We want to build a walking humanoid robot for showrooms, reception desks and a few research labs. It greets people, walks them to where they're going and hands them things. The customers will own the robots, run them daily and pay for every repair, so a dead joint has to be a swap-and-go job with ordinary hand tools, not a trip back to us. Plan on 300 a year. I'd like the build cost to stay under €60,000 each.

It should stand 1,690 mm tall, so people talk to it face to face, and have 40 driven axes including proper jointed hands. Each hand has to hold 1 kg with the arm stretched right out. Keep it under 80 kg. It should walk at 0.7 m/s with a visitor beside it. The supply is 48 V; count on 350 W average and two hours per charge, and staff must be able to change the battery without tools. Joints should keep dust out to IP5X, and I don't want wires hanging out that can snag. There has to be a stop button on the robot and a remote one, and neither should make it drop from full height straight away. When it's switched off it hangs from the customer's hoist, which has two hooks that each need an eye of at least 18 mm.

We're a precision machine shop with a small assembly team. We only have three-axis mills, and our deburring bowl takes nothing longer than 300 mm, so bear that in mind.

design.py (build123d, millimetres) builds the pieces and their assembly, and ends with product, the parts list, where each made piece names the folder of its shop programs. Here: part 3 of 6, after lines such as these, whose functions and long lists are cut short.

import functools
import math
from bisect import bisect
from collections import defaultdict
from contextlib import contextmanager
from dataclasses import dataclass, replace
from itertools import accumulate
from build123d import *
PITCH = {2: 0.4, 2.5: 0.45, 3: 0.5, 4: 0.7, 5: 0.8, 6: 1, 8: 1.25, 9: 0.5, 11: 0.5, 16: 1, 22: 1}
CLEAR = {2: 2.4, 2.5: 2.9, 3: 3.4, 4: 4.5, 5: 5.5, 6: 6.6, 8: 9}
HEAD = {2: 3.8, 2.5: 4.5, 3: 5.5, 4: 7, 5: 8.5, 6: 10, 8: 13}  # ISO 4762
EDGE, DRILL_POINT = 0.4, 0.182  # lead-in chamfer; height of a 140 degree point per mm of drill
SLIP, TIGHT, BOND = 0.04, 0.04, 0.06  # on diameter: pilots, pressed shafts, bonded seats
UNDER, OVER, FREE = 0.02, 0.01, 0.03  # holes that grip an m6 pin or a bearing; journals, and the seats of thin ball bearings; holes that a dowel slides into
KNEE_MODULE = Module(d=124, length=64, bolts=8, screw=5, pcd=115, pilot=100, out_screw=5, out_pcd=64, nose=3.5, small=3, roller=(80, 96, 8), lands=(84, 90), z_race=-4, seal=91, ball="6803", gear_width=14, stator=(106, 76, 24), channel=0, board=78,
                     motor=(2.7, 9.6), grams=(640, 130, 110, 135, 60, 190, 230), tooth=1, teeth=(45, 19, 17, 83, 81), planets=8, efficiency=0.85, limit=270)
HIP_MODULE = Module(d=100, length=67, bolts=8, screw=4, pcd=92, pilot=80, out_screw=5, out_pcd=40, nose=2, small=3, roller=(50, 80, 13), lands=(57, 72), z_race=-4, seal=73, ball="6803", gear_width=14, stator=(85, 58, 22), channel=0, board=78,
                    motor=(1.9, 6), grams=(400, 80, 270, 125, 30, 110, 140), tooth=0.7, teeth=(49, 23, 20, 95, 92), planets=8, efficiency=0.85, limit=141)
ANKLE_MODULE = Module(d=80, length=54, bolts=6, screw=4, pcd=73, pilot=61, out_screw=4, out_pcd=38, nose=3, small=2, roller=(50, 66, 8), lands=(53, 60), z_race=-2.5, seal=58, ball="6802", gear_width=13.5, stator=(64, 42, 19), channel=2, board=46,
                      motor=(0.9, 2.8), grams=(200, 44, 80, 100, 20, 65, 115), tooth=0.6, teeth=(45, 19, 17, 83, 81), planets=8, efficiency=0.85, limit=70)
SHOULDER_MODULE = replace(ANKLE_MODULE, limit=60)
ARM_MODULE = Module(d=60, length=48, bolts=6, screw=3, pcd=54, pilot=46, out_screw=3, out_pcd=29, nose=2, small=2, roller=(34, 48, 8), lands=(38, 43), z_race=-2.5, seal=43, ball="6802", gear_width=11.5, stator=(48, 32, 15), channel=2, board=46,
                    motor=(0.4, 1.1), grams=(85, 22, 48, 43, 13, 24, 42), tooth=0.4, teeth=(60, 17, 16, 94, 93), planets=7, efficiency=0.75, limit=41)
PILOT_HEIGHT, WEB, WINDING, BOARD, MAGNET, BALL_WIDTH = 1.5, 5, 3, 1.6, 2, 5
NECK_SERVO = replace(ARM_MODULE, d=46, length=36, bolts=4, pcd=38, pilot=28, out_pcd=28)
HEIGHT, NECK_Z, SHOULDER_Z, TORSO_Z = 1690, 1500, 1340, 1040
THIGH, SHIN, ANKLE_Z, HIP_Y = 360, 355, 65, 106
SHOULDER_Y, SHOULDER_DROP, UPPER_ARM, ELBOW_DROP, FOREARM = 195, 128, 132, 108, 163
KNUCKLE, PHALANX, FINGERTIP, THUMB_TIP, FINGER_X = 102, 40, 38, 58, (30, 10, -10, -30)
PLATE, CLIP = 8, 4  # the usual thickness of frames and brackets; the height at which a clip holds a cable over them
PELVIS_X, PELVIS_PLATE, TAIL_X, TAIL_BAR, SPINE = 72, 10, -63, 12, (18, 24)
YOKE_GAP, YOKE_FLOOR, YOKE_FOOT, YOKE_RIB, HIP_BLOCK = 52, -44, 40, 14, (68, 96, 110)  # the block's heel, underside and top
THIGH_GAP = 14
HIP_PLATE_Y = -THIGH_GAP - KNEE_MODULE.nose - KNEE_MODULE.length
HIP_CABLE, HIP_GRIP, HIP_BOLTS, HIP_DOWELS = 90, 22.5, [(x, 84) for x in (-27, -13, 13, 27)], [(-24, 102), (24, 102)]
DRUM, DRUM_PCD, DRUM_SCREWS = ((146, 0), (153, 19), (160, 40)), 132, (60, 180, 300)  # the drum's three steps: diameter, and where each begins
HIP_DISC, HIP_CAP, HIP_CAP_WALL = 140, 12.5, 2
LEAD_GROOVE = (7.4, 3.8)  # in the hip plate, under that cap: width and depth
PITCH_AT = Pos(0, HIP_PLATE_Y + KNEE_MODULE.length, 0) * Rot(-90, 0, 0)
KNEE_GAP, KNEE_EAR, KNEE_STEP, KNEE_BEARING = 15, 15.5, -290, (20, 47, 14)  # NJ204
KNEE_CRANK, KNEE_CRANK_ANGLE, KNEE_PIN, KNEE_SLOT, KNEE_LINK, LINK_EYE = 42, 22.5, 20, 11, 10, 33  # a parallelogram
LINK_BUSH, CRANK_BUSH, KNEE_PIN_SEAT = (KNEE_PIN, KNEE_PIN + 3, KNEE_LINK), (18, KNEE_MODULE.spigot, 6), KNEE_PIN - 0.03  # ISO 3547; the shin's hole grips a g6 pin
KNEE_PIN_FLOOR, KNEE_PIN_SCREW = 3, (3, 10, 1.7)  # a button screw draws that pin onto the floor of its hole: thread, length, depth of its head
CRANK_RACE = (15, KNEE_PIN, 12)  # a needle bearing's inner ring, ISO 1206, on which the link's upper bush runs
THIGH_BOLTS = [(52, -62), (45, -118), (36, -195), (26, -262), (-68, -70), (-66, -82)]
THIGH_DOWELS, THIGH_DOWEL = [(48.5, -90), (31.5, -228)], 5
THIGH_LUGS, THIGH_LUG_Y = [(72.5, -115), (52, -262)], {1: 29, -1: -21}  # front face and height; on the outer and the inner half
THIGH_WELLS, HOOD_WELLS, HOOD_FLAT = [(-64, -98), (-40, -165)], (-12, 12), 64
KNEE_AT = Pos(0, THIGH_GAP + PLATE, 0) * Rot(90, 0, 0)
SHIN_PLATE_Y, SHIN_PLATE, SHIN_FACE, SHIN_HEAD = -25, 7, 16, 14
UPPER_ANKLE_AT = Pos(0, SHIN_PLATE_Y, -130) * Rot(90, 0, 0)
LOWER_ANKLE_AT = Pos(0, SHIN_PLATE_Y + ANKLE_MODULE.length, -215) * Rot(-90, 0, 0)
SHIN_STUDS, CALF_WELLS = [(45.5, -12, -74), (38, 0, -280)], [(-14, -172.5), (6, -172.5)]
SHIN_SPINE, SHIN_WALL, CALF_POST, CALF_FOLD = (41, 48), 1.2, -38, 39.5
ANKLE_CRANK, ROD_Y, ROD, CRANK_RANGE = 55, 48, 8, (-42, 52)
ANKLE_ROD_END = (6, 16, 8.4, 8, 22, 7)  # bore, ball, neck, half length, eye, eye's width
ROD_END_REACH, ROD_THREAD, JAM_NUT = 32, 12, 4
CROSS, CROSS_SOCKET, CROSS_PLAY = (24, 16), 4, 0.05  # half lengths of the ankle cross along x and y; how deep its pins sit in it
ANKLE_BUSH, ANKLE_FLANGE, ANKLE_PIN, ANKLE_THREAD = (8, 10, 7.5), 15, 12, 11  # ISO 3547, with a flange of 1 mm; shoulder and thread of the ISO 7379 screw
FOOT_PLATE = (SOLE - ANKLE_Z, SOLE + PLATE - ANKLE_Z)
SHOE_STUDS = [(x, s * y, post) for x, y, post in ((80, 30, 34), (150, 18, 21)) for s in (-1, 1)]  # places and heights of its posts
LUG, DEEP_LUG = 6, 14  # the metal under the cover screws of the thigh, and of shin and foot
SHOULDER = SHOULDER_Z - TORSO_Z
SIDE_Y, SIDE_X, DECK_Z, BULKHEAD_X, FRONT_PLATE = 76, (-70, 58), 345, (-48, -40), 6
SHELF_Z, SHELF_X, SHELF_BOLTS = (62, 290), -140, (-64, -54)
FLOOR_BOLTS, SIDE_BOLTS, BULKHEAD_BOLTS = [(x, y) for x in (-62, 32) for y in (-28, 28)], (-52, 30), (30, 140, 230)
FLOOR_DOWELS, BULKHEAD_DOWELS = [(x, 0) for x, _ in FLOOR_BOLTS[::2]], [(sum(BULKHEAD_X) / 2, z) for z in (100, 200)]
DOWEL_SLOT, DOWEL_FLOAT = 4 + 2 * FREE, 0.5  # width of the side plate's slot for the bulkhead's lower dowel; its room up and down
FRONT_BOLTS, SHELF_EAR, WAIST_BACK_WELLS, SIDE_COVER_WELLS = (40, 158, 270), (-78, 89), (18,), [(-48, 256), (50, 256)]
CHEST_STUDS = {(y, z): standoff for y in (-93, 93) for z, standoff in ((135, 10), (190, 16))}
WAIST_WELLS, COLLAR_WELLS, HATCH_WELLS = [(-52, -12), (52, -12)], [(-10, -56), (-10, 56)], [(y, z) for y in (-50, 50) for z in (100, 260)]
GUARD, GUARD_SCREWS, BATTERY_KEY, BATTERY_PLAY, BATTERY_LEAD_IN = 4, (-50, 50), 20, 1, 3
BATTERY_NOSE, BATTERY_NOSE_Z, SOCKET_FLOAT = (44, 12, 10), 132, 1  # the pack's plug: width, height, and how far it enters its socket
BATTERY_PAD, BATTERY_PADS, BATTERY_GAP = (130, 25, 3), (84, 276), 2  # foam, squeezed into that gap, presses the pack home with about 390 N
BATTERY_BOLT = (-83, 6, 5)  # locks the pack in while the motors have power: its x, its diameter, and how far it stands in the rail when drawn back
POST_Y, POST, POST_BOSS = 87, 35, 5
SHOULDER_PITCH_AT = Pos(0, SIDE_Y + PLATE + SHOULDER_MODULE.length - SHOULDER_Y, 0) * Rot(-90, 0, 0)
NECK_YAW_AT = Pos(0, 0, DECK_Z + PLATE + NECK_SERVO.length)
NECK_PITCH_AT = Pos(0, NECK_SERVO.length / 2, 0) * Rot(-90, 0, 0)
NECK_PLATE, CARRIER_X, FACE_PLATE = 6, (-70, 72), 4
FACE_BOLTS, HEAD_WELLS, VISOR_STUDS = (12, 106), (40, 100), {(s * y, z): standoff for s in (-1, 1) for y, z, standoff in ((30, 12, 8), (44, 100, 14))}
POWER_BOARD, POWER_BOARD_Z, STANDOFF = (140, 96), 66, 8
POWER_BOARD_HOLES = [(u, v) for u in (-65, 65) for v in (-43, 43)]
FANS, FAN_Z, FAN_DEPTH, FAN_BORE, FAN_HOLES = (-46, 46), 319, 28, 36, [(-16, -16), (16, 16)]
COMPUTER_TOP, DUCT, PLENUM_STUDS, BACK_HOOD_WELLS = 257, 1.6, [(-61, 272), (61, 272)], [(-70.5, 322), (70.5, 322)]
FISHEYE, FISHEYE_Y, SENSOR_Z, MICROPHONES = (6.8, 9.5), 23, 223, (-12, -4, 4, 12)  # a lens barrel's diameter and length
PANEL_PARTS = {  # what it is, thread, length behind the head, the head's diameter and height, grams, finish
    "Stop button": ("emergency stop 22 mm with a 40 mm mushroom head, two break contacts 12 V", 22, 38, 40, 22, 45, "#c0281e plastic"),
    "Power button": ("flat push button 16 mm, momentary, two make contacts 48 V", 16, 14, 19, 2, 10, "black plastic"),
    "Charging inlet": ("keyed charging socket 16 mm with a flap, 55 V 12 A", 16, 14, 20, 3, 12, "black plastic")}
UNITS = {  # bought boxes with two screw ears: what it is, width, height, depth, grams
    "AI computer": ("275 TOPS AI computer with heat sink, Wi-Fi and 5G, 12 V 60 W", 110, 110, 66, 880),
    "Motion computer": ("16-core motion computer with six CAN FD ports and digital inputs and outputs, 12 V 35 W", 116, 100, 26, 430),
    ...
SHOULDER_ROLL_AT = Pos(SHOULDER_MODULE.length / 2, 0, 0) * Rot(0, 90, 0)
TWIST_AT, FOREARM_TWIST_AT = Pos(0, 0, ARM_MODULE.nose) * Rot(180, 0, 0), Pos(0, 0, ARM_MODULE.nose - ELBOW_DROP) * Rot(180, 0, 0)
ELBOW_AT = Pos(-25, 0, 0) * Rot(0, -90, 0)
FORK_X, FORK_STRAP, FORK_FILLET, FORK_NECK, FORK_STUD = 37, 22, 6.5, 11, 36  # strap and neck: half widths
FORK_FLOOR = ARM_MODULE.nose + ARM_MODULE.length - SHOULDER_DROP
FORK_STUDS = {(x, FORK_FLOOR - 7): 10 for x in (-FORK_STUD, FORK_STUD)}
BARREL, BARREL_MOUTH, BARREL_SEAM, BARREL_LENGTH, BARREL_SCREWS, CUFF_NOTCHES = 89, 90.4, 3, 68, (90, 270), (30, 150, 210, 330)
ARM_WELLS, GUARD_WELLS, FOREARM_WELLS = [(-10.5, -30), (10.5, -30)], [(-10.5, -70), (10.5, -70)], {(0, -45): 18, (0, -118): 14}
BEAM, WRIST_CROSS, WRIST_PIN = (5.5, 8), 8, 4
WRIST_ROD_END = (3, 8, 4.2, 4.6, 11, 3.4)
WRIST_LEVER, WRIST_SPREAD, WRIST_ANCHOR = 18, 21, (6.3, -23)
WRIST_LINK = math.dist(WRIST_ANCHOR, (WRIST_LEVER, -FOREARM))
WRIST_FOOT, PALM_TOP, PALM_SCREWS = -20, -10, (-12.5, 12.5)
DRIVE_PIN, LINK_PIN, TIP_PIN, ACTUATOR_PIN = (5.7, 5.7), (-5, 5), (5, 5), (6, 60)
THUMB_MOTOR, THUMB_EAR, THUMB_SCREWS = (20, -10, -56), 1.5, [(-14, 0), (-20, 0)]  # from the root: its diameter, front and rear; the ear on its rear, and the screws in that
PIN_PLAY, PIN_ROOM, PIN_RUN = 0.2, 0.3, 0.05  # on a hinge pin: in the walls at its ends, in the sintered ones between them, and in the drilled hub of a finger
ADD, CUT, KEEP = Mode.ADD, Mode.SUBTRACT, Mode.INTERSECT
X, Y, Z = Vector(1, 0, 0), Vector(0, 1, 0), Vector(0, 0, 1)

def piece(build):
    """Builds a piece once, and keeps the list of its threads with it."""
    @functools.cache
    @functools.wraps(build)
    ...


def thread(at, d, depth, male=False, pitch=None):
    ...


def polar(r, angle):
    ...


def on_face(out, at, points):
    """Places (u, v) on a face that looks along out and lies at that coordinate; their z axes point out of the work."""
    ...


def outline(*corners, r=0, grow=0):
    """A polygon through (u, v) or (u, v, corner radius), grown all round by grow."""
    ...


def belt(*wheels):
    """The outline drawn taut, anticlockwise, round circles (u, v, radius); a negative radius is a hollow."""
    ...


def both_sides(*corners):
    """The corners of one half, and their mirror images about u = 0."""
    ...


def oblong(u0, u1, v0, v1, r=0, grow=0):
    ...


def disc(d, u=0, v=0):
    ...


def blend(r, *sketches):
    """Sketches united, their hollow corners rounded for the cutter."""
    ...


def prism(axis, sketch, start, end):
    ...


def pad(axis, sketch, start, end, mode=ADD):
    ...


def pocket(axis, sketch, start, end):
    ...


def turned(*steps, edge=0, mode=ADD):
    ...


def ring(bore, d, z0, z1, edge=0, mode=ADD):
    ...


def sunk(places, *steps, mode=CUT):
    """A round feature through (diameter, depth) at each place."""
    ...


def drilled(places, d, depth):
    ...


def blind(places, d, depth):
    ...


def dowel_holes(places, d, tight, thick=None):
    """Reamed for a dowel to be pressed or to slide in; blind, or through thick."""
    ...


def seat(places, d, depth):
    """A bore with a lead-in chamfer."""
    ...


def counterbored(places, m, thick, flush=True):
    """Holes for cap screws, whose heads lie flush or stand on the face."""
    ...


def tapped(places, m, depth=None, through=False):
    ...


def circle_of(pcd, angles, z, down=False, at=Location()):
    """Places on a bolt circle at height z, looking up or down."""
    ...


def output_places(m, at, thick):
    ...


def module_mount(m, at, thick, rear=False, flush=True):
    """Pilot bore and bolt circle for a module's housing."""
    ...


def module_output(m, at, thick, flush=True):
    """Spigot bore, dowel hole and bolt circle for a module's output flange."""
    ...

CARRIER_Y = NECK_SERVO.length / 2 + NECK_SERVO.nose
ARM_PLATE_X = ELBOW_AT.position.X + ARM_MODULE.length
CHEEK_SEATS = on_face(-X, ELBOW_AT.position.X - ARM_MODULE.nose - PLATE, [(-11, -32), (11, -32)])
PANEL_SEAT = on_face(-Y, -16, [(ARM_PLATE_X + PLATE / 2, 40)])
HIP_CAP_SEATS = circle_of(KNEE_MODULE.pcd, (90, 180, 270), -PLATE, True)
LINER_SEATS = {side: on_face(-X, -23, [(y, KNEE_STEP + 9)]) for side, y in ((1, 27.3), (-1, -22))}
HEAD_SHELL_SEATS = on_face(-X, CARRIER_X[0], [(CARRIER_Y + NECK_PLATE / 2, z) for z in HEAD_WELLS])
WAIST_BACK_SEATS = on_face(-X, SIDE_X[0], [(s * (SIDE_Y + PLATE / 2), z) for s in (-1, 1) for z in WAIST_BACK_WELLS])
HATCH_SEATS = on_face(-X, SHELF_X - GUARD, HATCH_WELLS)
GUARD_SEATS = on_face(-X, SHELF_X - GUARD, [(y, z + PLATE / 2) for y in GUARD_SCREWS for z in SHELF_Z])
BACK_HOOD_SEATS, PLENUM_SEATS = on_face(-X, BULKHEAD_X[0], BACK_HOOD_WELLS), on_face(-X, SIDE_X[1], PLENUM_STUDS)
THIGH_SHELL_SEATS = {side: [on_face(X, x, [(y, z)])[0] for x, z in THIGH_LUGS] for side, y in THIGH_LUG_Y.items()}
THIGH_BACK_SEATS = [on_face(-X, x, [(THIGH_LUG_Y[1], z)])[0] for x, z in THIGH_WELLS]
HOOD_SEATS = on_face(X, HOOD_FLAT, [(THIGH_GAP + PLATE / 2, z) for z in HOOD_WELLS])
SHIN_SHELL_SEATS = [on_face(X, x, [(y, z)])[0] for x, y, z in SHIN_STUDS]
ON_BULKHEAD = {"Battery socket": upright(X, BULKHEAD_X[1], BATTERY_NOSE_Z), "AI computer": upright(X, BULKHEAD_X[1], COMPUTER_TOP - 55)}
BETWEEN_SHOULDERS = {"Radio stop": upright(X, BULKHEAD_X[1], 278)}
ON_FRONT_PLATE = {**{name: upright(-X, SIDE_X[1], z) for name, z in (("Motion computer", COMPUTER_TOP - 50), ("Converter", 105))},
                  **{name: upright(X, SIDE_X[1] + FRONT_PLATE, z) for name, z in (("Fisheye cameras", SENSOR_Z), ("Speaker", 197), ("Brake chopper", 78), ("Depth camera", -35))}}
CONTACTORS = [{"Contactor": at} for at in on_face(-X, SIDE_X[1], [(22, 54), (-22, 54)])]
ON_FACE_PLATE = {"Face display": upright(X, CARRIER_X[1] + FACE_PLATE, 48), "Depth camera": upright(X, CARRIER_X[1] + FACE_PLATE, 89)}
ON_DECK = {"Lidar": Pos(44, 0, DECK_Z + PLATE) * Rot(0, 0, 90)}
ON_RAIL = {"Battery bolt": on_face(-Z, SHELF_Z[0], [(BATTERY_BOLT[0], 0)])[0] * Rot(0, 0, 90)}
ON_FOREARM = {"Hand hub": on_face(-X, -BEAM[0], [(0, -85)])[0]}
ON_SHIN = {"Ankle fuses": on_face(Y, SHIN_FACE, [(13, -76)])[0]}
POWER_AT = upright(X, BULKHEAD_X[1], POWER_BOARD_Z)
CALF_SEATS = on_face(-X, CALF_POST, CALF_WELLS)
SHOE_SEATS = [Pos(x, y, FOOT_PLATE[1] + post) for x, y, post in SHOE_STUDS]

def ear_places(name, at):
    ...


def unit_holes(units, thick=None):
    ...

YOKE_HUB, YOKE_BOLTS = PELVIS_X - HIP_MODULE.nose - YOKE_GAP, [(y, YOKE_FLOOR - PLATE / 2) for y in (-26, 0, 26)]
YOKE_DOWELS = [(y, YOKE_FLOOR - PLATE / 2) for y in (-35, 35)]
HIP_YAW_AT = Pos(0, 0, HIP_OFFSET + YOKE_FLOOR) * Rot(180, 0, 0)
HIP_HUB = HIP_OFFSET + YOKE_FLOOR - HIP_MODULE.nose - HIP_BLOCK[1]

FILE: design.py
@piece
def make_yoke_ear():
    """Holds the tail bearing."""
    under, tail = YOKE_FLOOR - PLATE - 1, TAIL_X + 2
    with BuildPart() as p:
        pad(X, belt((0, 0, 21), (5 - YOKE_FOOT, under + 5, 5), (YOKE_FOOT - 5, under + 5, 5)), tail, -YOKE_GAP)
        counterbored(on_face(-X, tail, YOKE_BOLTS), 4, -YOKE_GAP - tail)
        dowel_holes(on_face(-X, tail, YOKE_DOWELS), 4, False, -YOKE_GAP - tail)
        seat(on_face(-X, tail, [(0, 0)]), 32 - UNDER, 7)
        drilled(on_face(-X, tail, [(0, 0)]), 28, 9)
    return p.part


@piece
def make_hip_block():
    heel, under, top = HIP_BLOCK
    with BuildPart() as p:
        pad(X, outline((HIP_PLATE_Y, heel), (-50, heel, 4), (-46, under - 10, 8), (-32, under, 8), (34, under), (34, top), (HIP_PLATE_Y, top)), -34, 34)
        pad(Z, belt((0, 0, 34), (-34, HIP_PLATE_Y, 0), (34, HIP_PLATE_Y, 0)), heel, top, KEEP)
        pad(Z, disc(62), top, under + HIP_HUB)
        module_output(HIP_MODULE, HIP_YAW_AT * Rot(0, 0, 90), HIP_HUB)
        drilled(output_places(HIP_MODULE, HIP_YAW_AT, HIP_HUB), HEAD[HIP_MODULE.out_screw] + 0.5, HIP_MODULE.out_screw + HIP_HUB - YOKE_HUB)  # so that it takes the yoke's screws
        sunk(on_face(Y, HIP_PLATE_Y + 2 * HIP_GRIP, HIP_BOLTS), (HEAD[6] + 0.5, 0), (HEAD[6] + 0.5, HIP_GRIP), (CLEAR[6], HIP_GRIP), (CLEAR[6], 2 * HIP_GRIP))
        dowel_holes(on_face(-Y, HIP_PLATE_Y, HIP_DOWELS), 8, True)
        drilled(on_face(-Y, HIP_PLATE_Y, [(0, HIP_CABLE)]), 9, 50)
    return p.part

@piece
def make_hip_plate():
    """z runs outward along the pitch axis, x up the yaw axis."""
    with BuildPart() as p:
        pad(Z, blend(20, disc(HIP_DISC), oblong(0, HIP_BLOCK[2], -34, 34, 4)), -PLATE, 0)
        module_mount(KNEE_MODULE, Pos(0, 0, KNEE_MODULE.length), PLATE, rear=True)
        tapped(on_face(Z, 0, [(z, x) for x, z in HIP_BOLTS]), 6, PLATE, through=True)
        dowel_holes(on_face(Z, 0, [(z, x) for x, z in HIP_DOWELS]), 8, False, PLATE)
        drilled([Pos(HIP_CABLE - 2, 0, 0)], 13, PLATE)
        pocket(Z, oblong(0, HIP_CABLE, -LEAD_GROOVE[0] / 2, LEAD_GROOVE[0] / 2), -PLATE, LEAD_GROOVE[1] - PLATE)
        tapped(circle_of(DRUM_PCD, DRUM_SCREWS, 0) + HIP_CAP_SEATS, 3, PLATE, through=True)
    return p.part


# ---------------------------------------------------------------- legs
def knee_ear(side):
    """The end of a thigh half, stepped out round the shin's head, with the seat of a knee bearing."""
    outside, (_, d, width) = side * (KNEE_GAP + KNEE_EAR), KNEE_BEARING
    pad(Y, belt((0, -THIGH, d / 2 + 5), (17.5, KNEE_STEP + 14, 4), (-17.5, KNEE_STEP + 14, 4)), side * KNEE_GAP, outside)
    pad(Y, outline((-23, KNEE_STEP), (23, KNEE_STEP), (23, KNEE_STEP + 18, 4), (-23, KNEE_STEP + 18, 4)), side * THIGH_GAP, outside)
    seat(on_face(-Y * side, side * KNEE_GAP, [(0, -THIGH)]), d - UNDER, width)
    drilled(on_face(-Y * side, side * KNEE_GAP, [(0, -THIGH)]), d - 4, KNEE_EAR)
    tapped(LINER_SEATS[side], 3)


THIGH_EDGE = ((-78, -66, 12), (-66, -112, 30), (-27, -212, 60), (-27, KNEE_STEP + 14, 20), (-23, KNEE_STEP), (23, KNEE_STEP))
THIGH_WINDOW = ((-38, -84), (32, -84), (12, -250), (-12, -250), (-14, -185))


def thigh_plate(*top):
    """A thigh half's outline, with two arms that reach out to the front shell."""
    arm = lambda x, z, below, above: ((below, z - 6, 5.5), (x, z - 6), (x, z + 6), (above, z + 6, 5.5))
    return outline(*THIGH_EDGE, *arm(*THIGH_LUGS[1], 32, 35), (53, -145, 200), *arm(*THIGH_LUGS[0], 55, 57), *top)


def shell_lugs(side, face):
    for x, z in THIGH_LUGS:
        pad(Y, oblong(x - LUG, x, z - 6, z + 6), face, THIGH_LUG_Y[side] + 6 * side)
    drilled(THIGH_SHELL_SEATS[side], CLEAR[3], LUG)


@piece
def make_thigh_inner():
    """Bolts to the hip pitch module; its wall and post space the outer half."""
    inside = PLATE - THIGH_GAP
    wall = [(x + s * 6, z + 9 * (k == 0) - 8 * (k == 3)) for s in (-1, 1) for k, (x, z) in list(enumerate(THIGH_BOLTS[:4]))[::-s]]
    with BuildPart() as p:
        pad(Y, thigh_plate((62, -50, 20), (36, 46, 40), (-36, 46, 40)), -THIGH_GAP, inside)
        pocket(Y, outline(*THIGH_WINDOW, r=10), -THIGH_GAP, inside)
        pad(Y, outline(*wall, r=4), inside, THIGH_GAP)
        pad(Y, belt(*[(*bolt, 6) for bolt in THIGH_BOLTS[4:]]), inside, THIGH_GAP)
        knee_ear(-1)
        shell_lugs(-1, -THIGH_GAP)
        module_output(KNEE_MODULE, PITCH_AT, PLATE)
        tapped(on_face(Y, THIGH_GAP, THIGH_BOLTS), 5)
        drilled(on_face(Y, THIGH_GAP, THIGH_DOWELS), THIGH_DOWEL - UNDER, 2 * THIGH_GAP)
    return p.part


@piece
def make_thigh_outer():
    """Carries the knee module and the lugs for the covers."""
    outside = THIGH_GAP + PLATE
    with BuildPart() as p:
        pad(Y, thigh_plate((HOOD_FLAT, -40, 100), (HOOD_FLAT, 26, 20), (44, 50, 50), (0, 70, 60), (-52, 48, 55), (-68, 0, 60)), THIGH_GAP, outside)
        pocket(Y, outline(*THIGH_WINDOW, r=10), THIGH_GAP, outside)
        knee_ear(1)
        shell_lugs(1, outside)
        for x, z in THIGH_WELLS:
            pad(Y, oblong(x, x + LUG, z - 6, z + 6), outside, THIGH_LUG_Y[1] + 6)
        module_mount(KNEE_MODULE, KNEE_AT, PLATE)
        counterbored(on_face(Y, outside, THIGH_BOLTS), 5, PLATE)
        drilled(on_face(Y, outside, THIGH_DOWELS), THIGH_DOWEL + FREE, PLATE)
        tapped(THIGH_BACK_SEATS, 3, LUG, through=True)
        tapped(HOOD_SEATS, 3)
    return p.part


KNEE_HUB = THIGH_GAP + PLATE - KNEE_MODULE.nose + KNEE_SLOT / 2 - CRANK_RACE[2]
KNEE_LEVER = polar(KNEE_CRANK, -90 - KNEE_CRANK_ANGLE)


@piece
def make_knee_crank():
    """Its hollow stub runs in a bush in the inner thigh half, so that the link pulls between two bearings. The crank pin is in one piece with it."""
    m = KNEE_MODULE
    face = m.nose + KNEE_HUB
    with BuildPart() as p:
        pad(Z, belt((0, 0, 38), (-KNEE_CRANK, 0, 7.5)), m.nose, PLATE + 1)
        pad(Z, belt((0, 0, 38), (-KNEE_CRANK, 0, 12)), PLATE + 1, face)
        module_output(m, Location(), KNEE_HUB)
        ring(m.tube - 1, m.spigot, m.nose + 3, face)
        ring(m.tube - 1, CRANK_BUSH[0] - SLIP, face, 2 * THIGH_GAP + CRANK_BUSH[2] - 0.5)
        pad(Z, disc(CRANK_RACE[0] + FREE, -KNEE_CRANK), face, face + CRANK_RACE[2])
    return p.part


@piece
def make_knee_link():
    """Its shank stands behind the pins, to pass the knee shaft."""
    with BuildPart() as p:
        pad(Y, blend(8, belt((0, 0, LINK_EYE / 2), (-7, -32, 7)), oblong(-15, 1, -THIGH, 0), belt((0, -THIGH, LINK_EYE / 2), (-7, 32 - THIGH, 7))), -KNEE_LINK / 2, KNEE_LINK / 2)
        drilled(on_face(Y, KNEE_LINK / 2, [(0, 0), (0, -THIGH)]), LINK_BUSH[1] + 0.02, KNEE_LINK)
    return p.part


@piece
def make_link_pin():
    with BuildPart() as p:
        ring(0, KNEE_PIN - 0.01, 0, 2 * SHIN_HEAD - KNEE_PIN_FLOOR, edge=2 * EDGE)
        tapped([Rot(180, 0, 0)], *KNEE_PIN_SCREW[:2])
    return p.part


@piece
def make_knee_shaft():
    end = KNEE_GAP + KNEE_BEARING[2]
    with BuildPart() as p:
        turned((10, -end), (20, -end), (20, -KNEE_GAP), (20 + TIGHT, 0.3 - KNEE_GAP), (20 + TIGHT, KNEE_GAP - 0.3), (20, KNEE_GAP), (20, end), (10, end), edge=EDGE)
    return p.part


@piece
def make_shin_frame():
    inner, r, ear = SHIN_PLATE_Y - SHIN_PLATE, SHIN_SPINE[0], CROSS[1] + ANKLE_BUSH[2]
    upper, lower = UPPER_ANKLE_AT.position.Z, LOWER_ANKLE_AT.position.Z
    (nose, _, level), (m, _, head) = SHIN_STUDS[1], KNEE_PIN_SCREW
    plate = lambda r: blend(8.5, belt((0, upper, r), (0, lower, r)), outline((-12, -62), (28, -62), (28, -266), (-15, -266), (-15, -200)))
    with BuildPart() as p:
        pad(Y, outline((-12, -62), (28, -62), (SHIN_STUDS[0][0], -68, 3), (SHIN_STUDS[0][0], -86, 10), (SHIN_SPINE[1], -104, 10), (SHIN_SPINE[1], -232, 20), (28, -263, 8), (28, -266), (-15, -266), (-15, -200)), inner, SHIN_FACE)
        pocket(Y, belt((0, upper, r), (0, lower, r)), SHIN_PLATE_Y, SHIN_FACE)
        pocket(Y, (oblong(28, 60, -300, -40) - plate(r + SHIN_WALL)).faces()[0], inner, -18)
        pad(Y, plate(r), inner, SHIN_PLATE_Y)
        pad(Y, oblong(CALF_POST, CALF_POST + 12, CALF_WELLS[0][1] - 6, CALF_WELLS[0][1] + 6), SHIN_PLATE_Y, 12)
        pad(Y, blend(8, belt((0, 0, 21), (*KNEE_LEVER, KNEE_PIN / 2 + 6), (-17.5, -61, -5.5), (-12, -62, 0), (6, -50, 10)), oblong(-12, 18, -62, -30)), -SHIN_HEAD, SHIN_HEAD)
        pad(Y, disc(26), -KNEE_GAP, KNEE_GAP)
        pad(Y, belt((0, -SHIN, 15), (nose, level - 5, 0), (nose, level + 5, 0), (34, -267.5, -6), (28, -266, 0), (-15, -266, 0)), -ear, ear)
        pocket(X, oblong(-KNEE_SLOT / 2, KNEE_SLOT / 2, -72, 40, 5.2), -40, -3)
        pocket(X, oblong(-KNEE_SLOT / 2, KNEE_SLOT / 2, -60, -12, 5.2), -40, round(KNEE_LEVER[0] + LINK_EYE / 2 + 1.5))
        pocket(X, oblong(-CROSS[1] - 1 - CROSS_PLAY, CROSS[1] + 1 + CROSS_PLAY, -SHIN - 30, 43 - SHIN, 8), -20, 30)
        seat(on_face(Y, KNEE_GAP, [(0, 0)]), 20, 2 * KNEE_GAP)
        seat(on_face(Y, SHIN_HEAD, [KNEE_LEVER]), KNEE_PIN_SEAT, 2 * SHIN_HEAD - KNEE_PIN_FLOOR)
        sunk(on_face(-Y, -SHIN_HEAD, [KNEE_LEVER]), (HEAD[m] + 1, 0), (HEAD[m] + 1, head), (CLEAR[m], head), (CLEAR[m], KNEE_PIN_FLOOR))
        drilled(on_face(Y, ear, [(0, -SHIN)]), ANKLE_BUSH[1], 2 * ear)
        module_mount(ANKLE_MODULE, UPPER_ANKLE_AT, SHIN_PLATE)
        module_mount(ANKLE_MODULE, LOWER_ANKLE_AT, SHIN_PLATE, rear=True)
        sunk(SHIN_SHELL_SEATS, (CLEAR[3], 0), (CLEAR[3], DEEP_LUG), (6.5, DEEP_LUG), (6.5, 62))
        tapped(CALF_SEATS, 3)
        unit_holes(ON_SHIN)
        drilled(on_face(Y, SHIN_PLATE_Y, [(-18, (upper + lower) / 2)]), 7, SHIN_PLATE)
    return p.part


def crank_hub(at):
    return ROD_Y - ANKLE_ROD_END[3] - abs(at.position.Y) - ANKLE_MODULE.nose


@piece
def make_ankle_crank(hub):
    face = ANKLE_MODULE.nose + hub
    with BuildPart() as p:
        pad(Z, disc(48), ANKLE_MODULE.nose, face)
        pad(Z, blend(14, disc(48), belt((0, 0, 14), (-ANKLE_CRANK, 0, 9))), face - 7, face)
        module_output(ANKLE_MODULE, Location(), hub)
        drilled(on_face(Z, face, [(-32, 0), (-43, 0)]), 5, 7)
        tapped(on_face(Z, face, [(-ANKLE_CRANK, 0)]), 6, 7, through=True)
    return p.part


@piece
def make_ankle_rod(centres):
    top, bottom = ROD_THREAD - ROD_END_REACH, ROD_END_REACH - ROD_THREAD - centres
    with BuildPart() as p:
        ring(0, ROD, bottom, top, edge=0.8)
        for at in on_face(Z, top, [(0, 0)]) + on_face(-Z, bottom, [(0, 0)]):
            thread(at, ROD, ROD_THREAD + JAM_NUT + 3, male=True)
    return p.part


def eye(sizes):
    """The head of a rod end about y, with its spherical seat."""
    pad(Y, disc(sizes[4]), -sizes[5] / 2, sizes[5] / 2)
    Sphere(sizes[1] / 2 + 0.03, rotation=(90, 0, 0), mode=CUT)


@piece
def make_ball(sizes):
    bore, ball, neck, half_length = sizes[:4]
    with BuildPart() as p:
        Sphere(ball / 2, rotation=(90, 0, 0))
        pad(Y, disc(neck), -half_length, half_length)
        pocket(Y, disc(bore + 0.1), -half_length, half_length)
    return p.part


@piece
def make_rod_end():
    with BuildPart() as p:
        turned((0, -9.5), (6.6, -9.5), (12.5, -16), (12.5, -ROD_END_REACH), (0, -ROD_END_REACH))
        eye(ANKLE_ROD_END)
        tapped(on_face(-Z, -ROD_END_REACH, [(0, 0)]), ROD, ROD_THREAD + 3, through=True)
    return p.part


@piece
def make_jam_nut():
    with BuildPart() as p:
        pad(Z, outline(*[polar(13 / math.sqrt(3), 60 * k) for k in range(6)]), 0, JAM_NUT)
        pocket(Z, disc(ROD), 0, JAM_NUT)
    return p.part


CROSS_ENDS = [on_face(way * s, reach * s, [(0, 0)])[0] for way, reach in zip((X, Y), CROSS) for s in (1, -1)]


@piece
def make_ankle_cross():
    with BuildPart() as p:
        pad(Z, blend(5.5, oblong(1 - CROSS[0], CROSS[0] - 1, -7, 7), oblong(-8, 8, 1 - CROSS[1], CROSS[1] - 1)), -8, 8)
        sunk(CROSS_ENDS, (12, 0), (12, 2), mode=ADD)
        drilled(CROSS_ENDS, ANKLE_BUSH[0], CROSS_SOCKET)
        tapped([at * Pos(0, 0, -CROSS_SOCKET) for at in CROSS_ENDS[:2]], 6, ANKLE_THREAD + 1.5 * PITCH[6])
        tapped([CROSS_ENDS[2] * Pos(0, 0, -CROSS_SOCKET)], 6, 2 * (CROSS[1] - CROSS_SOCKET), through=True)
    return p.part


@piece
def make_shoulder_screw():
    with BuildPart() as p:
        turned((0, -ANKLE_PIN - ANKLE_THREAD), (6, -ANKLE_PIN - ANKLE_THREAD), (6, -ANKLE_PIN), (7.98, -ANKLE_PIN), (7.98, 0), (12.4, 0), (13, 0.3), (13, 5.5), (0, 5.5))
        pocket(Z, outline(*[polar(4 / math.sqrt(3), 60 * k) for k in range(6)]), 2.2, 5.5)
        thread(Pos(0, 0, -ANKLE_PIN), 6, ANKLE_THREAD, male=True)
    return p.part


@piece
def make_foot_frame():
    under, top = FOOT_PLATE
    near, far = CROSS[0] + 1 + CROSS_PLAY, CROSS[0] + ANKLE_BUSH[2]
    with BuildPart() as p:
        pad(Z, outline((-66, -26, 14), (90, -41, 60), (172, -26, 22), (172, 26, 22), (90, 41, 60), (-66, 26, 14)), under, top)
        for s in (-1, 1):
            pad(Y, outline((s * near, top), (s * (near + 12), top), (s * (near + 12), -30), (s * far, -22, 8), (s * far, 11), (s * near, 11)), -14, 14)
        for s in (-1, 1):
            pocket(X, oblong(10.5 * s, 15 * s, 8, 15), -far, far)  # the ears' corners pass the shin's fork
        pad(Y, belt((-ANKLE_CRANK, 0, 10), (-ANKLE_CRANK - 10, top, 0), (-ANKLE_CRANK + 10, top, 0)), -14, 14)
        pad(Y, oblong(-ANKLE_CRANK, -near, top, -18), -14, 14)
        drilled(on_face(X, far, [(0, 0)]), ANKLE_BUSH[1], 2 * far)
        drilled(on_face(-X, -ANKLE_CRANK - 10, [(0, 0)]), 14, 20)
        seat(on_face(Y, 14, [(-ANKLE_CRANK, 0)]), 12, 28)
        for at, (_, _, post) in zip(SHOE_SEATS, SHOE_STUDS):
            sunk([at], (10, 0), (10, post), mode=ADD)
            sunk([at], (CLEAR[3], 0), (CLEAR[3], DEEP_LUG), (6.5, DEEP_LUG), (6.5, post + PLATE))
    return p.part


@piece
def make_heel_shaft():
    end = ROD_Y - ANKLE_ROD_END[3]
    with BuildPart() as p:
        turned((0, -end), (9, -end), (11.8, 8 - end), (11.8, -15), (12 + TIGHT, -14), (12 + TIGHT, 14), (11.8, 15), (11.8, end - 8), (9, end), (0, end))
        tapped(on_face(Z, end, [(0, 0)]) + on_face(-Z, -end, [(0, 0)]), 6)
    return p.part


# ---------------------------------------------------------------- torso and head
SIDE_TOPS = [(x, s * (SIDE_Y + PLATE / 2)) for x in SIDE_BOLTS for s in (-1, 1)]
SIDE_FRONTS = [(s * (SIDE_Y + PLATE / 2), z) for z in FRONT_BOLTS for s in (-1, 1)]
SIDE_HOLES = [(sum(BULKHEAD_X) / 2, z) for z in BULKHEAD_BOLTS] + [(x, z + PLATE / 2) for x in SHELF_BOLTS for z in SHELF_Z]
SHOULDER_AT = Pos(0, SHOULDER_Y, SHOULDER)
POST_SEATS = on_face(Z, DECK_Z + PLATE + POST_BOSS, [(0, -POST_Y), (0, POST_Y)])
FAN_PLACES = on_face(X, BULKHEAD_X[1], [(y, FAN_Z) for y in FANS])


@piece
def make_torso_floor():
    with BuildPart() as p:
        pad(Z, oblong(*SIDE_X, -SIDE_Y - PLATE - 1, SIDE_Y + PLATE + 1, 4), 0, PLATE)
        for y in (-56, 56):
            pocket(Z, oblong(-30, 14, y - 12, y + 12, 10), 0, PLATE)
        counterbored(on_face(Z, PLATE, FLOOR_BOLTS), 6, PLATE, flush=False)
        counterbored(on_face(-Z, 0, SIDE_TOPS), 4, PLATE)
        dowel_holes(on_face(Z, PLATE, FLOOR_DOWELS), 6, False, PLATE)
    return p.part


@piece
def make_torso_side():
    outside = SIDE_Y + PLATE
    with BuildPart() as p:
        pad(Y, outline((SIDE_X[0], PLATE), (SIDE_X[1], PLATE), (SIDE_X[1], DECK_Z, 16), (SIDE_X[0], DECK_Z, 8)), SIDE_Y, outside)
        for z0, z1 in ((28, 122), (140, 238)):
            pocket(Y, oblong(-30, 40, z0, z1, 14), SIDE_Y, outside)
        module_mount(SHOULDER_MODULE, SHOULDER_AT * SHOULDER_PITCH_AT, PLATE, rear=True)
        counterbored(on_face(Y, outside, SIDE_HOLES), 4, PLATE)
        (x, z), upper = BULKHEAD_DOWELS
        dowel_holes(on_face(Y, outside, [upper]), 4, False, PLATE)
        pocket(Y, belt((x, z - DOWEL_FLOAT, DOWEL_SLOT / 2), (x, z + DOWEL_FLOAT, DOWEL_SLOT / 2)), SIDE_Y, outside)
        tapped(on_face(Z, DECK_Z, SIDE_TOPS[1::2]) + on_face(-Z, PLATE, SIDE_TOPS[1::2]) + on_face(X, SIDE_X[1], SIDE_FRONTS[1::2]), 4)
        tapped(WAIST_BACK_SEATS[1:], 3)
        tapped(on_face(Y, outside, SIDE_COVER_WELLS), 3, PLATE, through=True)
    return p.part


def battery_nose(grow=0, z=0):
    wide, high, _ = BATTERY_NOSE
    return oblong(-wide / 2, wide / 2, z - high / 2, z + high / 2, 5, grow)


@piece
def make_bulkhead():
    with BuildPart() as p:
        pad(X, oblong(-SIDE_Y, SIDE_Y, PLATE + 8, DECK_Z - 1), *BULKHEAD_X)
        for window in (oblong(-54, 54, 34, 104, 12), battery_nose(2, BATTERY_NOSE_Z), oblong(-48, 48, 158, 250, 12), *[disc(FAN_BORE, y, FAN_Z) for y in FANS], oblong(-18, 18, 306, 320, 6)):
            pocket(X, window, *BULKHEAD_X)
        tapped(on_face(Y, SIDE_Y, SIDE_HOLES[:3]) + on_face(-Y, -SIDE_Y, SIDE_HOLES[:3]), 4)
        dowel_holes(on_face(Y, SIDE_Y, BULKHEAD_DOWELS) + on_face(-Y, -SIDE_Y, BULKHEAD_DOWELS), 4, True)
        unit_holes(ON_BULKHEAD | BETWEEN_SHOULDERS, PLATE)
        tapped([POWER_AT * Pos(*hole) for hole in POWER_BOARD_HOLES] + [at * Pos(*hole) for at in FAN_PLACES for hole in FAN_HOLES] + BACK_HOOD_SEATS, 3, PLATE, through=True)
    return p.part


@piece
def make_battery_rail():
    x, y = SHELF_EAR
    with BuildPart() as p:
        pad(Z, blend(3.2, oblong(SHELF_X, BULKHEAD_X[0], -SIDE_Y, SIDE_Y, 2), oblong(x, SIDE_X[0] - 3.5, -y - 4, y + 4, 1)), -PLATE / 2, PLATE / 2)
        pocket(Z, oblong(SHELF_X, 0, -BATTERY_KEY, BATTERY_KEY), PLATE / 2 - 2, PLATE)
        for s in (-1, 1):
            tapped(on_face(Y * s, SIDE_Y * s, [(bolt, 0) for bolt in SHELF_BOLTS]), 4)
            tapped(on_face(-X, x, [(s * y, 0)]), 3, SIDE_X[0] - 3.5 - x, through=True)
        tapped(on_face(-X, SHELF_X, [(screw, 0) for screw in GUARD_SCREWS]), 4, 10)
        drilled(on_face(Z, PLATE / 2, FLOOR_BOLTS[:2]), 12, PLATE)  # the driver's way to the floor's rear bolts
        lock = Pos(0, 0, -SHELF_Z[0] - PLATE / 2) * ON_RAIL["Battery bolt"]  # used in the lower rail only
        unit_holes({"Battery bolt": lock}, PLATE - 2)
        drilled([lock], BATTERY_BOLT[1] + 0.5, PLATE - 2)
    return p.part


@piece
def make_battery_guard():
    """Presses the pack into its socket through two foam pads, and leads a blow from behind into the rails."""
    with BuildPart() as p:
        pad(X, oblong(-74, 74, SHELF_Z[0] - 4, SHELF_Z[1] + PLATE + 4, 8), SHELF_X - GUARD, SHELF_X)
        drilled(GUARD_SEATS, CLEAR[4], GUARD)
        tapped(HATCH_SEATS, 3, GUARD, through=True)
    return p.part


@piece
def make_thumb_screw():
    with BuildPart() as p:
        turned((0, -12), (4, -12), (4, 0), (8, 0), (8, 6), (16, 6), (16, 9.5), (0, 9.5), edge=EDGE)  # DIN 464
        thread(Pos(0, 0, -GUARD), 4, 12 - GUARD, male=True)
    return p.part


@piece
def make_front_plate():
    edge, front = SIDE_Y + PLATE + 1, SIDE_X[1] + FRONT_PLATE
    with BuildPart() as p:
        pad(X, outline(*both_sides((46, -48), (edge, 30), (edge, 108), (99, 118), (99, 197), (edge, 207), (edge, 280)), r=7), SIDE_X[1], front)
        for window in (oblong(-50, 50, 240, 268, 10), oblong(-30, 30, -16, 22, 10), oblong(-70, -46, 50, 140, 10), oblong(46, 70, 50, 140, 10)):
            pocket(X, window, SIDE_X[1], front)
        drilled(on_face(X, front, SIDE_FRONTS), CLEAR[4], FRONT_PLATE)
        drilled(on_face(X, front, [*CHEST_STUDS, *PLENUM_STUDS]), CLEAR[3], FRONT_PLATE)
        tapped(on_face(X, front, WAIST_WELLS), 3, FRONT_PLATE, through=True)
        for units in (ON_FRONT_PLATE, *CONTACTORS):
            unit_holes(units, FRONT_PLATE)
    return p.part


@piece
def make_torso_deck():
    top = DECK_Z + PLATE
    with BuildPart() as p:
        pad(Z, outline(*[(x, y) for y, x in both_sides((85, -60), (99, -12), (99, 12), (85, 38), (29, 38), (29, 57))], r=7), DECK_Z, top)
        sunk(POST_SEATS, (18, 0), (18, POST_BOSS), mode=ADD)
        module_mount(NECK_SERVO, NECK_YAW_AT, PLATE, rear=True)
        pocket(Z, oblong(-46, -28, -22, 22, 8), DECK_Z, top)
        counterbored(on_face(Z, top, SIDE_TOPS), 4, PLATE)
        tapped(POST_SEATS, 8, PLATE + POST_BOSS, through=True)
        tapped(on_face(Z, top, COLLAR_WELLS), 3, PLATE, through=True)
        unit_holes(ON_DECK, PLATE)
    return p.part


@piece
def make_lifting_post():
    stud = PLATE + POST_BOSS - 1
    with BuildPart() as p:
        turned((0, -stud), (8, -stud), (8, -2), (6.4, -2), (6.4, 0), (16, 0), (16, POST), (0, POST), edge=0.8)
        thread(Pos(0, 0, -2), 8, stud - 2, male=True)
        tapped([Pos(0, 0, POST)], 8)
    return p.part


@piece
def make_lifting_eye():
    with BuildPart() as p:
        turned((0, -13), (8, -13), (8, 0), (20, 0), (20, 3), (12, 7), (0, 7))
        with Locations((0, 0, 18.5)):
            Torus(14, 4, rotation=(90, 0, 0))
        thread(Location(), 8, 13, male=True)
    return p.part


@piece
def make_unit(name):
    _, width, height, depth, _ = UNITS[name]
    with BuildPart() as p:
        pad(Z, oblong(-width / 2, width / 2, -height / 2, height / 2, 4), 0, depth)
        pad(Z, oblong(-width / 2 - 9, width / 2 + 9, -4.5, 4.5, 3), 0, 3)
        drilled(ear_places(name, Pos(0, 0, 3)), CLEAR[3], 3)
        if "computer" in name:
            add([prism(Z, oblong(x - 2.5, x + 2.5, -height, height), 0.6 * depth, depth) for x in range(-48, 49, 8)], mode=CUT)
        if name == "Fisheye cameras":
            d, length = FISHEYE
            sunk(on_face(Z, depth + length, [(-FISHEYE_Y, 0), (FISHEYE_Y, 0)]), (2.5, 0), (5, 0.5), (d, 1.5), (d, length), mode=ADD)
        if name == "Battery socket":
            deep = BATTERY_NOSE[2] + 1
            pocket(Z, battery_nose(0.2), 0, deep)
            pocket(Z, (battery_nose(2 + SOCKET_FLOAT) - battery_nose(2)).faces()[0], 0, deep)  # the insert follows the plug by this gap
        if name == "Speaker":
            drilled(on_face(Z, depth, [(-50, 0), (50, 0)]), 26, 1.5)
        if name == "Battery bolt":
            pad(Z, disc(BATTERY_BOLT[1]), -BATTERY_BOLT[2], 1)
        if name == "Depth camera":
            drilled(on_face(Z, depth, [(s * (width / 2 - 12), 0) for s in (-1, 1)]), 10, 1.5)
    return p.part


@piece
def make_microphones():
    with BuildPart() as p:
        pad(Z, oblong(-16, 16, -4, 4, 1), 0, 5)
        drilled(on_face(Z, 5, [(x, 0) for x in MICROPHONES]), 1.5, 1)
    return p.part


@piece
def make_battery():
    """Its front edges, its key and its plug are chamfered to find their way in. It stops on the bulkhead."""
    low, high, back, front, lead = SHELF_Z[0] + PLATE, SHELF_Z[1] - BATTERY_PLAY, SHELF_X + BATTERY_GAP, BULKHEAD_X[0], BATTERY_LEAD_IN
    key = [(x, y) for y, x in both_sides((BATTERY_KEY - 0.3, back), (BATTERY_KEY - 0.3, front - 4 * lead), (BATTERY_KEY - lead, front - lead))]
    with BuildPart() as p:
        pad(X, oblong(0.5 - SIDE_Y, SIDE_Y - 0.5, low, high, 8), back, front)
        chamfer(p.faces().sort_by(Axis.X)[-1].edges(), lead)
        pad(Z, outline(*key), low - 1.7, high + 2.3)
        pad(X, battery_nose(0, BATTERY_NOSE_Z), front, BULKHEAD_X[1] + BATTERY_NOSE[2])
        chamfer(p.faces().sort_by(Axis.X)[-1].edges(), SOCKET_FLOAT + 0.5)
        pocket(X, oblong(-45, 45, 155, 205, 8), back, back + 22)  # the handle lies in a recess
        pad(X, oblong(-45, 45, 174, 186), back + 1, back + 6)
        drilled(on_face(-Z, low - 1.7, [(BATTERY_BOLT[0], 0)]), BATTERY_BOLT[1] + 1, 8)  # for the bolt that locks it in
    return p.part


@piece
def make_battery_pad():
    wide, high, thick = BATTERY_PAD
    with BuildPart() as p:
        pad(Z, oblong(-wide / 2, wide / 2, -high / 2, high / 2, 3), 0, thick)
    return p.part


@piece
def make_fan():
    with BuildPart() as p:
        pad(Z, oblong(-20, 20, -20, 20, 3), 0, FAN_DEPTH)
        ring(18, 38, 0, FAN_DEPTH, mode=CUT)
        add([Rot(0, 0, 72 * k) * prism(Z, oblong(0, 19.5, -1.5, 1.5), 0, 8) for k in range(5)])
        drilled(on_face(Z, FAN_DEPTH, FAN_HOLES), CLEAR[3], FAN_DEPTH)
    return p.part


@piece
def make_panel_part(name):
    _, m, length, d, high, _, _ = PANEL_PARTS[name]
    head = ((m + 6, 0), (m + 6, high - 10), (d, high - 10), (d, high - 4), (d - 14, high)) if name == "Stop button" else ((d, 0), (d - 2, high))
    with BuildPart() as p:
        turned((0, -length), (m - 2, -length), (m - 2, -10), (m, -10), (m, 0), *head, (0, high))
        thread(Location(), m, 10, male=True)
    return p.part


@piece
def make_panel_nut(m):
    with BuildPart() as p:
        pad(Z, outline(*[polar(m / 2 + 3, 60 * k) for k in range(6)]), -3, 0)
        tapped([Location()], m, 3, through=True)
    return p.part


@piece
def make_power_board():
    with BuildPart() as p:
        pad(Z, oblong(-POWER_BOARD[0] / 2, POWER_BOARD[0] / 2, -POWER_BOARD[1] / 2, POWER_BOARD[1] / 2), 0, BOARD)
        drilled(on_face(Z, BOARD, POWER_BOARD_HOLES), 3.2, BOARD)
    return p.part


@piece
def make_neck_servo_case():
    m = NECK_SERVO
    with BuildPart() as p:
        turned((0, -8), (35.2, -8), (35.2, 0), (m.d, 0), (m.d, -m.length), (m.pilot - SLIP, -m.length), (m.pilot - SLIP, -m.length - PILOT_HEIGHT), (0, -m.length - PILOT_HEIGHT), edge=EDGE)
        tapped(circle_of(m.pcd, m.angles, -m.length, True), m.screw, 10)
    return p.part


@piece
def make_neck_servo_output():
    m = NECK_SERVO
    with BuildPart() as p:
        turned((0, -8), (35, -8), (35, m.nose), (m.spigot - SLIP, m.nose), (m.spigot - SLIP, m.nose + 2), (0, m.nose + 2), edge=EDGE)
        tapped(circle_of(m.out_pcd, m.angles, m.nose), m.out_screw)
        sunk(circle_of(m.out_pcd, [0], m.nose + 3), (m.pin, 0), (m.pin, 3), mode=ADD)
    return p.part


NECK = NECK_Z - TORSO_Z - NECK_YAW_AT.position.Z - NECK_SERVO.nose


@piece
def make_neck_bracket():
    side = -NECK_SERVO.length / 2
    with BuildPart() as p:
        pad(Z, blend(7, disc(38), oblong(-13, 13, side - NECK_PLATE, 0)), 0, NECK_PLATE)
        pad(Y, blend(10, disc(NECK_SERVO.d + 1, 0, NECK), oblong(-13, 13, 0, NECK)), side - NECK_PLATE, side)
        module_output(NECK_SERVO, Pos(0, 0, -NECK_SERVO.nose), NECK_PLATE, flush=False)
        module_mount(NECK_SERVO, Pos(0, 0, NECK) * NECK_PITCH_AT, NECK_PLATE, rear=True)
    return p.part


FACE_SCREWS = [(CARRIER_Y + NECK_PLATE / 2, z) for z in FACE_BOLTS]


@piece
def make_head_carrier():
    back, front = CARRIER_X
    with BuildPart() as p:
        pad(Y, outline((back, 30, 6), (-14, -20, 16), (18, -20, 16), (front, 4, 4), (front, 112, 2), (back, 112, 6)), CARRIER_Y, CARRIER_Y + NECK_PLATE)
        pocket(Y, outline((back + 16, 42), (-30, 26), (front - 16, 26), (front - 16, 98), (back + 16, 98), r=10), CARRIER_Y, CARRIER_Y + NECK_PLATE)
        module_output(NECK_SERVO, NECK_PITCH_AT, NECK_PLATE)
        tapped(on_face(X, front, FACE_SCREWS) + HEAD_SHELL_SEATS, 3)
    return p.part

@piece
def make_face_plate():
    front = CARRIER_X[1] + FACE_PLATE
    with BuildPart() as p:
        pad(X, outline(*both_sides((34, 6), (49, 16), (49, 112)), r=6), CARRIER_X[1], front)
        pocket(X, oblong(-28, 14, 28, 94, 6), CARRIER_X[1], front)
        drilled(on_face(X, front, [*FACE_SCREWS, *VISOR_STUDS]), CLEAR[3], FACE_PLATE)
        unit_holes(ON_FACE_PLATE, FACE_PLATE)
    return p.part


# ---------------------------------------------------------------- arms
ARM_AT = Pos(0, 0, -SHOULDER_DROP) * Rot(0, 0, 90)
BARREL_AT = Plane((-SHOULDER_MODULE.length / 2 - PLATE, 0, 0), Y, X).location
FORK_HUB = FORK_X + PLATE - SHOULDER_MODULE.length / 2 - SHOULDER_MODULE.nose


@piece
def make_shoulder_bracket():
    back, foot = BARREL_AT.position.X, SHOULDER_PITCH_AT.position.Y + SHOULDER_MODULE.nose
    with BuildPart() as p:
        pad(Y, belt((0, 0, 24), (back, 24, 0), (back, -24, 0)), foot, foot + PLATE)
        pad(X, blend(10, disc(SHOULDER_MODULE.d + 2), oblong(foot, 0, -24, 24)), back, back + PLATE)
        module_output(SHOULDER_MODULE, SHOULDER_PITCH_AT, PLATE, flush=False)
        module_mount(SHOULDER_MODULE, SHOULDER_ROLL_AT, PLATE, rear=True)
        drilled(on_face(-X, back, [(-42, -15), (-42, 15)]), 6.5, PLATE)
        tapped(circle_of(SHOULDER_MODULE.pcd, BARREL_SCREWS, 0, True, BARREL_AT), 3, PLATE, through=True)
    return p.part


@piece
def make_shoulder_fork():
    """A broad strap without holes carries the arm; the covers' screws go through lugs under the floor."""
    front, top = FORK_X + PLATE, FORK_FLOOR + PLATE
    with BuildPart() as p:
        pad(Z, blend(4, disc(ARM_MODULE.d + 2), oblong(-front, 0, -FORK_NECK, FORK_NECK), oblong(0, front, -FORK_STRAP, FORK_STRAP)), FORK_FLOOR, top)
        pad(Y, outline((25, FORK_FLOOR), (front, FORK_FLOOR), (front, 0), (FORK_X, 0), (FORK_X, top, FORK_FILLET), (25, top)), -FORK_STRAP, FORK_STRAP)
        pad(X, blend(20, disc(48), oblong(-FORK_STRAP, FORK_STRAP, -40, 0)), FORK_X, front)
        pad(X, disc(48), front - FORK_HUB, FORK_X)
        for x, z in FORK_STUDS:
            pad(Y, oblong(x - 5, x + 5, z - 5, FORK_FLOOR), -FORK_NECK, FORK_NECK)
        module_output(SHOULDER_MODULE, SHOULDER_ROLL_AT, FORK_HUB)
        module_mount(ARM_MODULE, ARM_AT * TWIST_AT, PLATE, rear=True, flush=False)
        drilled(on_face(Y, FORK_NECK, FORK_STUDS), CLEAR[3], 2 * FORK_NECK)
    return p.part


@piece
def make_upper_arm_frame():
    outside = ARM_PLATE_X + PLATE
    with BuildPart() as p:
        pad(Z, blend(10, disc(38), oblong(0, outside, -16, 16)), -PLATE, 0)
        pad(X, blend(12, disc(ARM_MODULE.d + 2, 0, -UPPER_ARM), oblong(-16, 16, -UPPER_ARM, 0)), ARM_PLATE_X, outside)
        pad(X, oblong(-2.5, 2.5, 33 - UPPER_ARM, -34, 2), -6, ARM_PLATE_X)
        module_output(ARM_MODULE, TWIST_AT, PLATE, flush=False)
        module_mount(ARM_MODULE, Pos(0, 0, -UPPER_ARM) * ELBOW_AT, PLATE, rear=True)
        drilled(on_face(X, outside, [(0, -20)]), 8, PLATE)
        drilled(on_face(X, outside, ARM_WELLS + GUARD_WELLS), CLEAR[3], PLATE)
        x, y, z = PANEL_SEAT[0].position
        tapped(on_face(-Y, y, [(x, z - UPPER_ARM)]) + on_face(Y, -y, [(x, z - UPPER_ARM)]), 3)  # in both edges, for the left arm and the right
    return p.part


@piece
def make_elbow_bracket():
    face, floor = ELBOW_AT.position.X - ARM_MODULE.nose, ARM_MODULE.nose + ARM_MODULE.length - ELBOW_DROP
    with BuildPart() as p:
        pad(Z, blend(6.5, disc(ARM_MODULE.d + 2), oblong(face - PLATE, 0, -19, 19)), floor, floor + PLATE)
        pad(X, belt((0, 0, 19), (-19, floor, 0), (19, floor, 0)), face - PLATE, face)
        module_output(ARM_MODULE, ELBOW_AT, PLATE)
        tapped(CHEEK_SEATS, 3, PLATE, through=True)
        pocket(X, oblong(-3.2, 3.2, floor + PLATE + 0.2, 0, 3.1), face - PLATE, face)
        module_mount(ARM_MODULE, FOREARM_TWIST_AT, PLATE, rear=True, flush=False)
    return p.part


@piece
def make_forearm_frame():
    (x, z), reach, ear = WRIST_ANCHOR, WRIST_SPREAD - WRIST_ROD_END[3], WRIST_CROSS + 4
    with BuildPart() as p:
        pad(X, outline(*both_sides((ear, -FOREARM - 6), (ear, 24 - FOREARM, 4), (BEAM[1], 32 - FOREARM, 8), (BEAM[1], 0))), -BEAM[0], BEAM[0])
        pad(Y, belt((0, -FOREARM, BEAM[0]), (BEAM[0], 0, 0), (-BEAM[0], 0, 0)), -ear, ear, KEEP)
        pocket(X, oblong(-WRIST_CROSS - 0.1, WRIST_CROSS + 0.1, -FOREARM - 20, 18 - FOREARM, 6.5), -BEAM[0], BEAM[0])
        pad(Z, disc(38), -PLATE, 0)
        pad(Y, oblong(x - 3.3, x + 3.3, z - 4, z + 4), -reach, reach)
        seat([Location()], ARM_MODULE.spigot, 4)
        blind([Location()], 6.5, 12)
        drilled(on_face(X, BEAM[0], [(0, -13)]), 7, 2 * BEAM[0])
        unit_holes(ON_FOREARM)
        drilled(circle_of(ARM_MODULE.out_pcd, [0], 0), ARM_MODULE.pin + 0.1, PLATE)
        drilled(circle_of(ARM_MODULE.out_pcd, ARM_MODULE.angles, 0), CLEAR[3], PLATE)
        drilled(on_face(X, BEAM[0], FOREARM_WELLS), CLEAR[3], 2 * BEAM[0])
        seat(on_face(Y, ear, [(0, -FOREARM)]), WRIST_PIN - UNDER, 2 * ear)
        tapped(on_face(Y, reach, [WRIST_ANCHOR]) + on_face(-Y, -reach, [WRIST_ANCHOR]), 3)
    return p.part


@piece
def make_wrist_cross():
    with BuildPart() as p:
        pad(Z, oblong(-WRIST_CROSS, WRIST_CROSS, -WRIST_CROSS, WRIST_CROSS, 4), -4, 4)
        drilled(on_face(Y, WRIST_CROSS, [(0, 0)]), WRIST_PIN + 0.03, 2 * WRIST_CROSS)
        drilled(on_face(X, WRIST_CROSS, [(0, 0)]), WRIST_PIN - 1 + 0.03, 2 * WRIST_CROSS)
    return p.part


@piece
def make_wrist_yoke():
    near, ear, reach = WRIST_CROSS + 0.1, WRIST_CROSS + 4, WRIST_SPREAD - WRIST_ROD_END[3]
    with BuildPart() as p:
        pad(Z, oblong(-ear, WRIST_LEVER + 3.5, -reach, reach, 6), WRIST_FOOT, WRIST_FOOT + 5)
        for x0, x1 in ((-ear, -near), (near, WRIST_LEVER + 3.5)):
            pad(X, oblong(-5, 5, WRIST_FOOT, 4), x0, x1)
        pad(Y, oblong(WRIST_LEVER - 3.5, WRIST_LEVER + 3.5, -4, 4), -reach, reach)
        drilled(on_face(X, WRIST_LEVER + 3.5, [(0, 0)]), WRIST_PIN - 1 - UNDER, WRIST_LEVER + 3.5 + ear)
        tapped(on_face(Y, reach, [(WRIST_LEVER, 0)]) + on_face(-Y, -reach, [(WRIST_LEVER, 0)]), 3)
        for y in (-8.75, 8.75):
            pocket(Z, oblong(-20, -6, y - 3.25, y + 3.25, 3.1), WRIST_FOOT, WRIST_FOOT + 5)
        drilled(on_face(-Z, WRIST_FOOT, [(0, y) for y in PALM_SCREWS]), CLEAR[3], 5)
    return p.part


@piece
def make_wrist_actuator_case():
    with BuildPart() as p:
        turned((0, -4.8), (3.2, -4.8), (7, -11), (16, -13), (16, -92), (5.1, -92), (5.1, -89), (9.2, -89), (9.2, -55), (0, -55))
        eye(WRIST_ROD_END)
    return p.part


@piece
def make_wrist_actuator_rod():
    with BuildPart() as p:
        turned((0, 4.8), (3.2, 4.8), (5, 9), (5, WRIST_LINK - 75), (9, WRIST_LINK - 75), (9, WRIST_LINK - 69), (0, WRIST_LINK - 69))
        eye(WRIST_ROD_END)
    return p.part


# ---------------------------------------------------------------- hands
PALM_SKIN = [(11 - KNUCKLE, -42, 42, -17, 15, 7, 0, 0), (-68, -42, 42, -20, 15, 7, 0, 0), (-32, -40, 42, -19, 15, 6, 0, 0), (PALM_TOP, -29, 33, -15, 14, 4, 0, 0)]
HAND_BACK, BACK_Y, BACK_BEVEL = ((-37, -80), (-33, -24, 6), (5, -24, 8), (18, -64, 30), (37, -80, 6)), (14, 17), 1.5
KNUCKLE_TAB, FINGER_COVER = (8, 4, 14), (1, -27, 1)  # half width, and the heights of its end and its root over the knuckle; from z to z, and thickness
THUMB_SKIN = [(-14, -14, 14, -14, 14, 2.6, 0, 0), (4, -14.5, 14.5, -13.5, 15, 2.6, 0, 0), (26, -15, 15, -16, 20, 2.6, 0, 0), (50, -15.5, 15.5, -25, 22, 2.6, 0, 0), (70, -14, 14, -22, 20, 2.6, 0, 0), (86, -9, 9, -10, 13, 2.6, 0, 0)]
TIP_SKIN = {"finger": [(-FINGERTIP, -6.5, 6.5, -10, 1, 2.6, 0, 0), (-21, -7.5, 7.5, -8, 5.5, 3, 0, 0), (-7, -7.5, 7.5, -6.5, 7.5, 3.5, 0, 0)],
            "thumb": [(-THUMB_TIP, -10.5, 10.5, -18, 2, 2.4, 0, 0), (-36, -12, 12, -14, 9, 2.6, 0, 0), (-20, -13, 13, -12, 13, 2.6, 0, 0), (-6, -13.5, 13.5, -10, 14, 2.6, 0, 0)]}
TIP_SEAT = {"finger": Pos(0, -4.2, -14) * Rot(-6, 0, 0), "thumb": Pos(0, -9, -26) * Rot(-12, 0, 0)}


def actuator_tunnel(mouth):
    """It narrows to a seat that brings the actuator's eye into line with the pin; the lead and its plug leave through the seat."""
    y, z = ACTUATOR_PIN
    funnel = prism(X, belt((y, z, 3.2), (-1, z - 9, 0), (-1, mouth, 0), (14, mouth, 0), (14, z - 9, 0)), -6, 6)
    return prism(Z, oblong(-5.4, 5.4, 0, 12.9, 2), mouth, z + 4).intersect(funnel).solids()[0].fuse(prism(Z, oblong(-3.2, 3.2, y - 2, y + 2, 1), z, z + 5.5))


def hinge_bore(at, d, depth):
    drilled(at, d + PIN_PLAY, depth)


def motor_ear(grow=0):
    return belt((0, 0, 4.5 + grow), (*THUMB_SCREWS[1], 2.7 + grow))
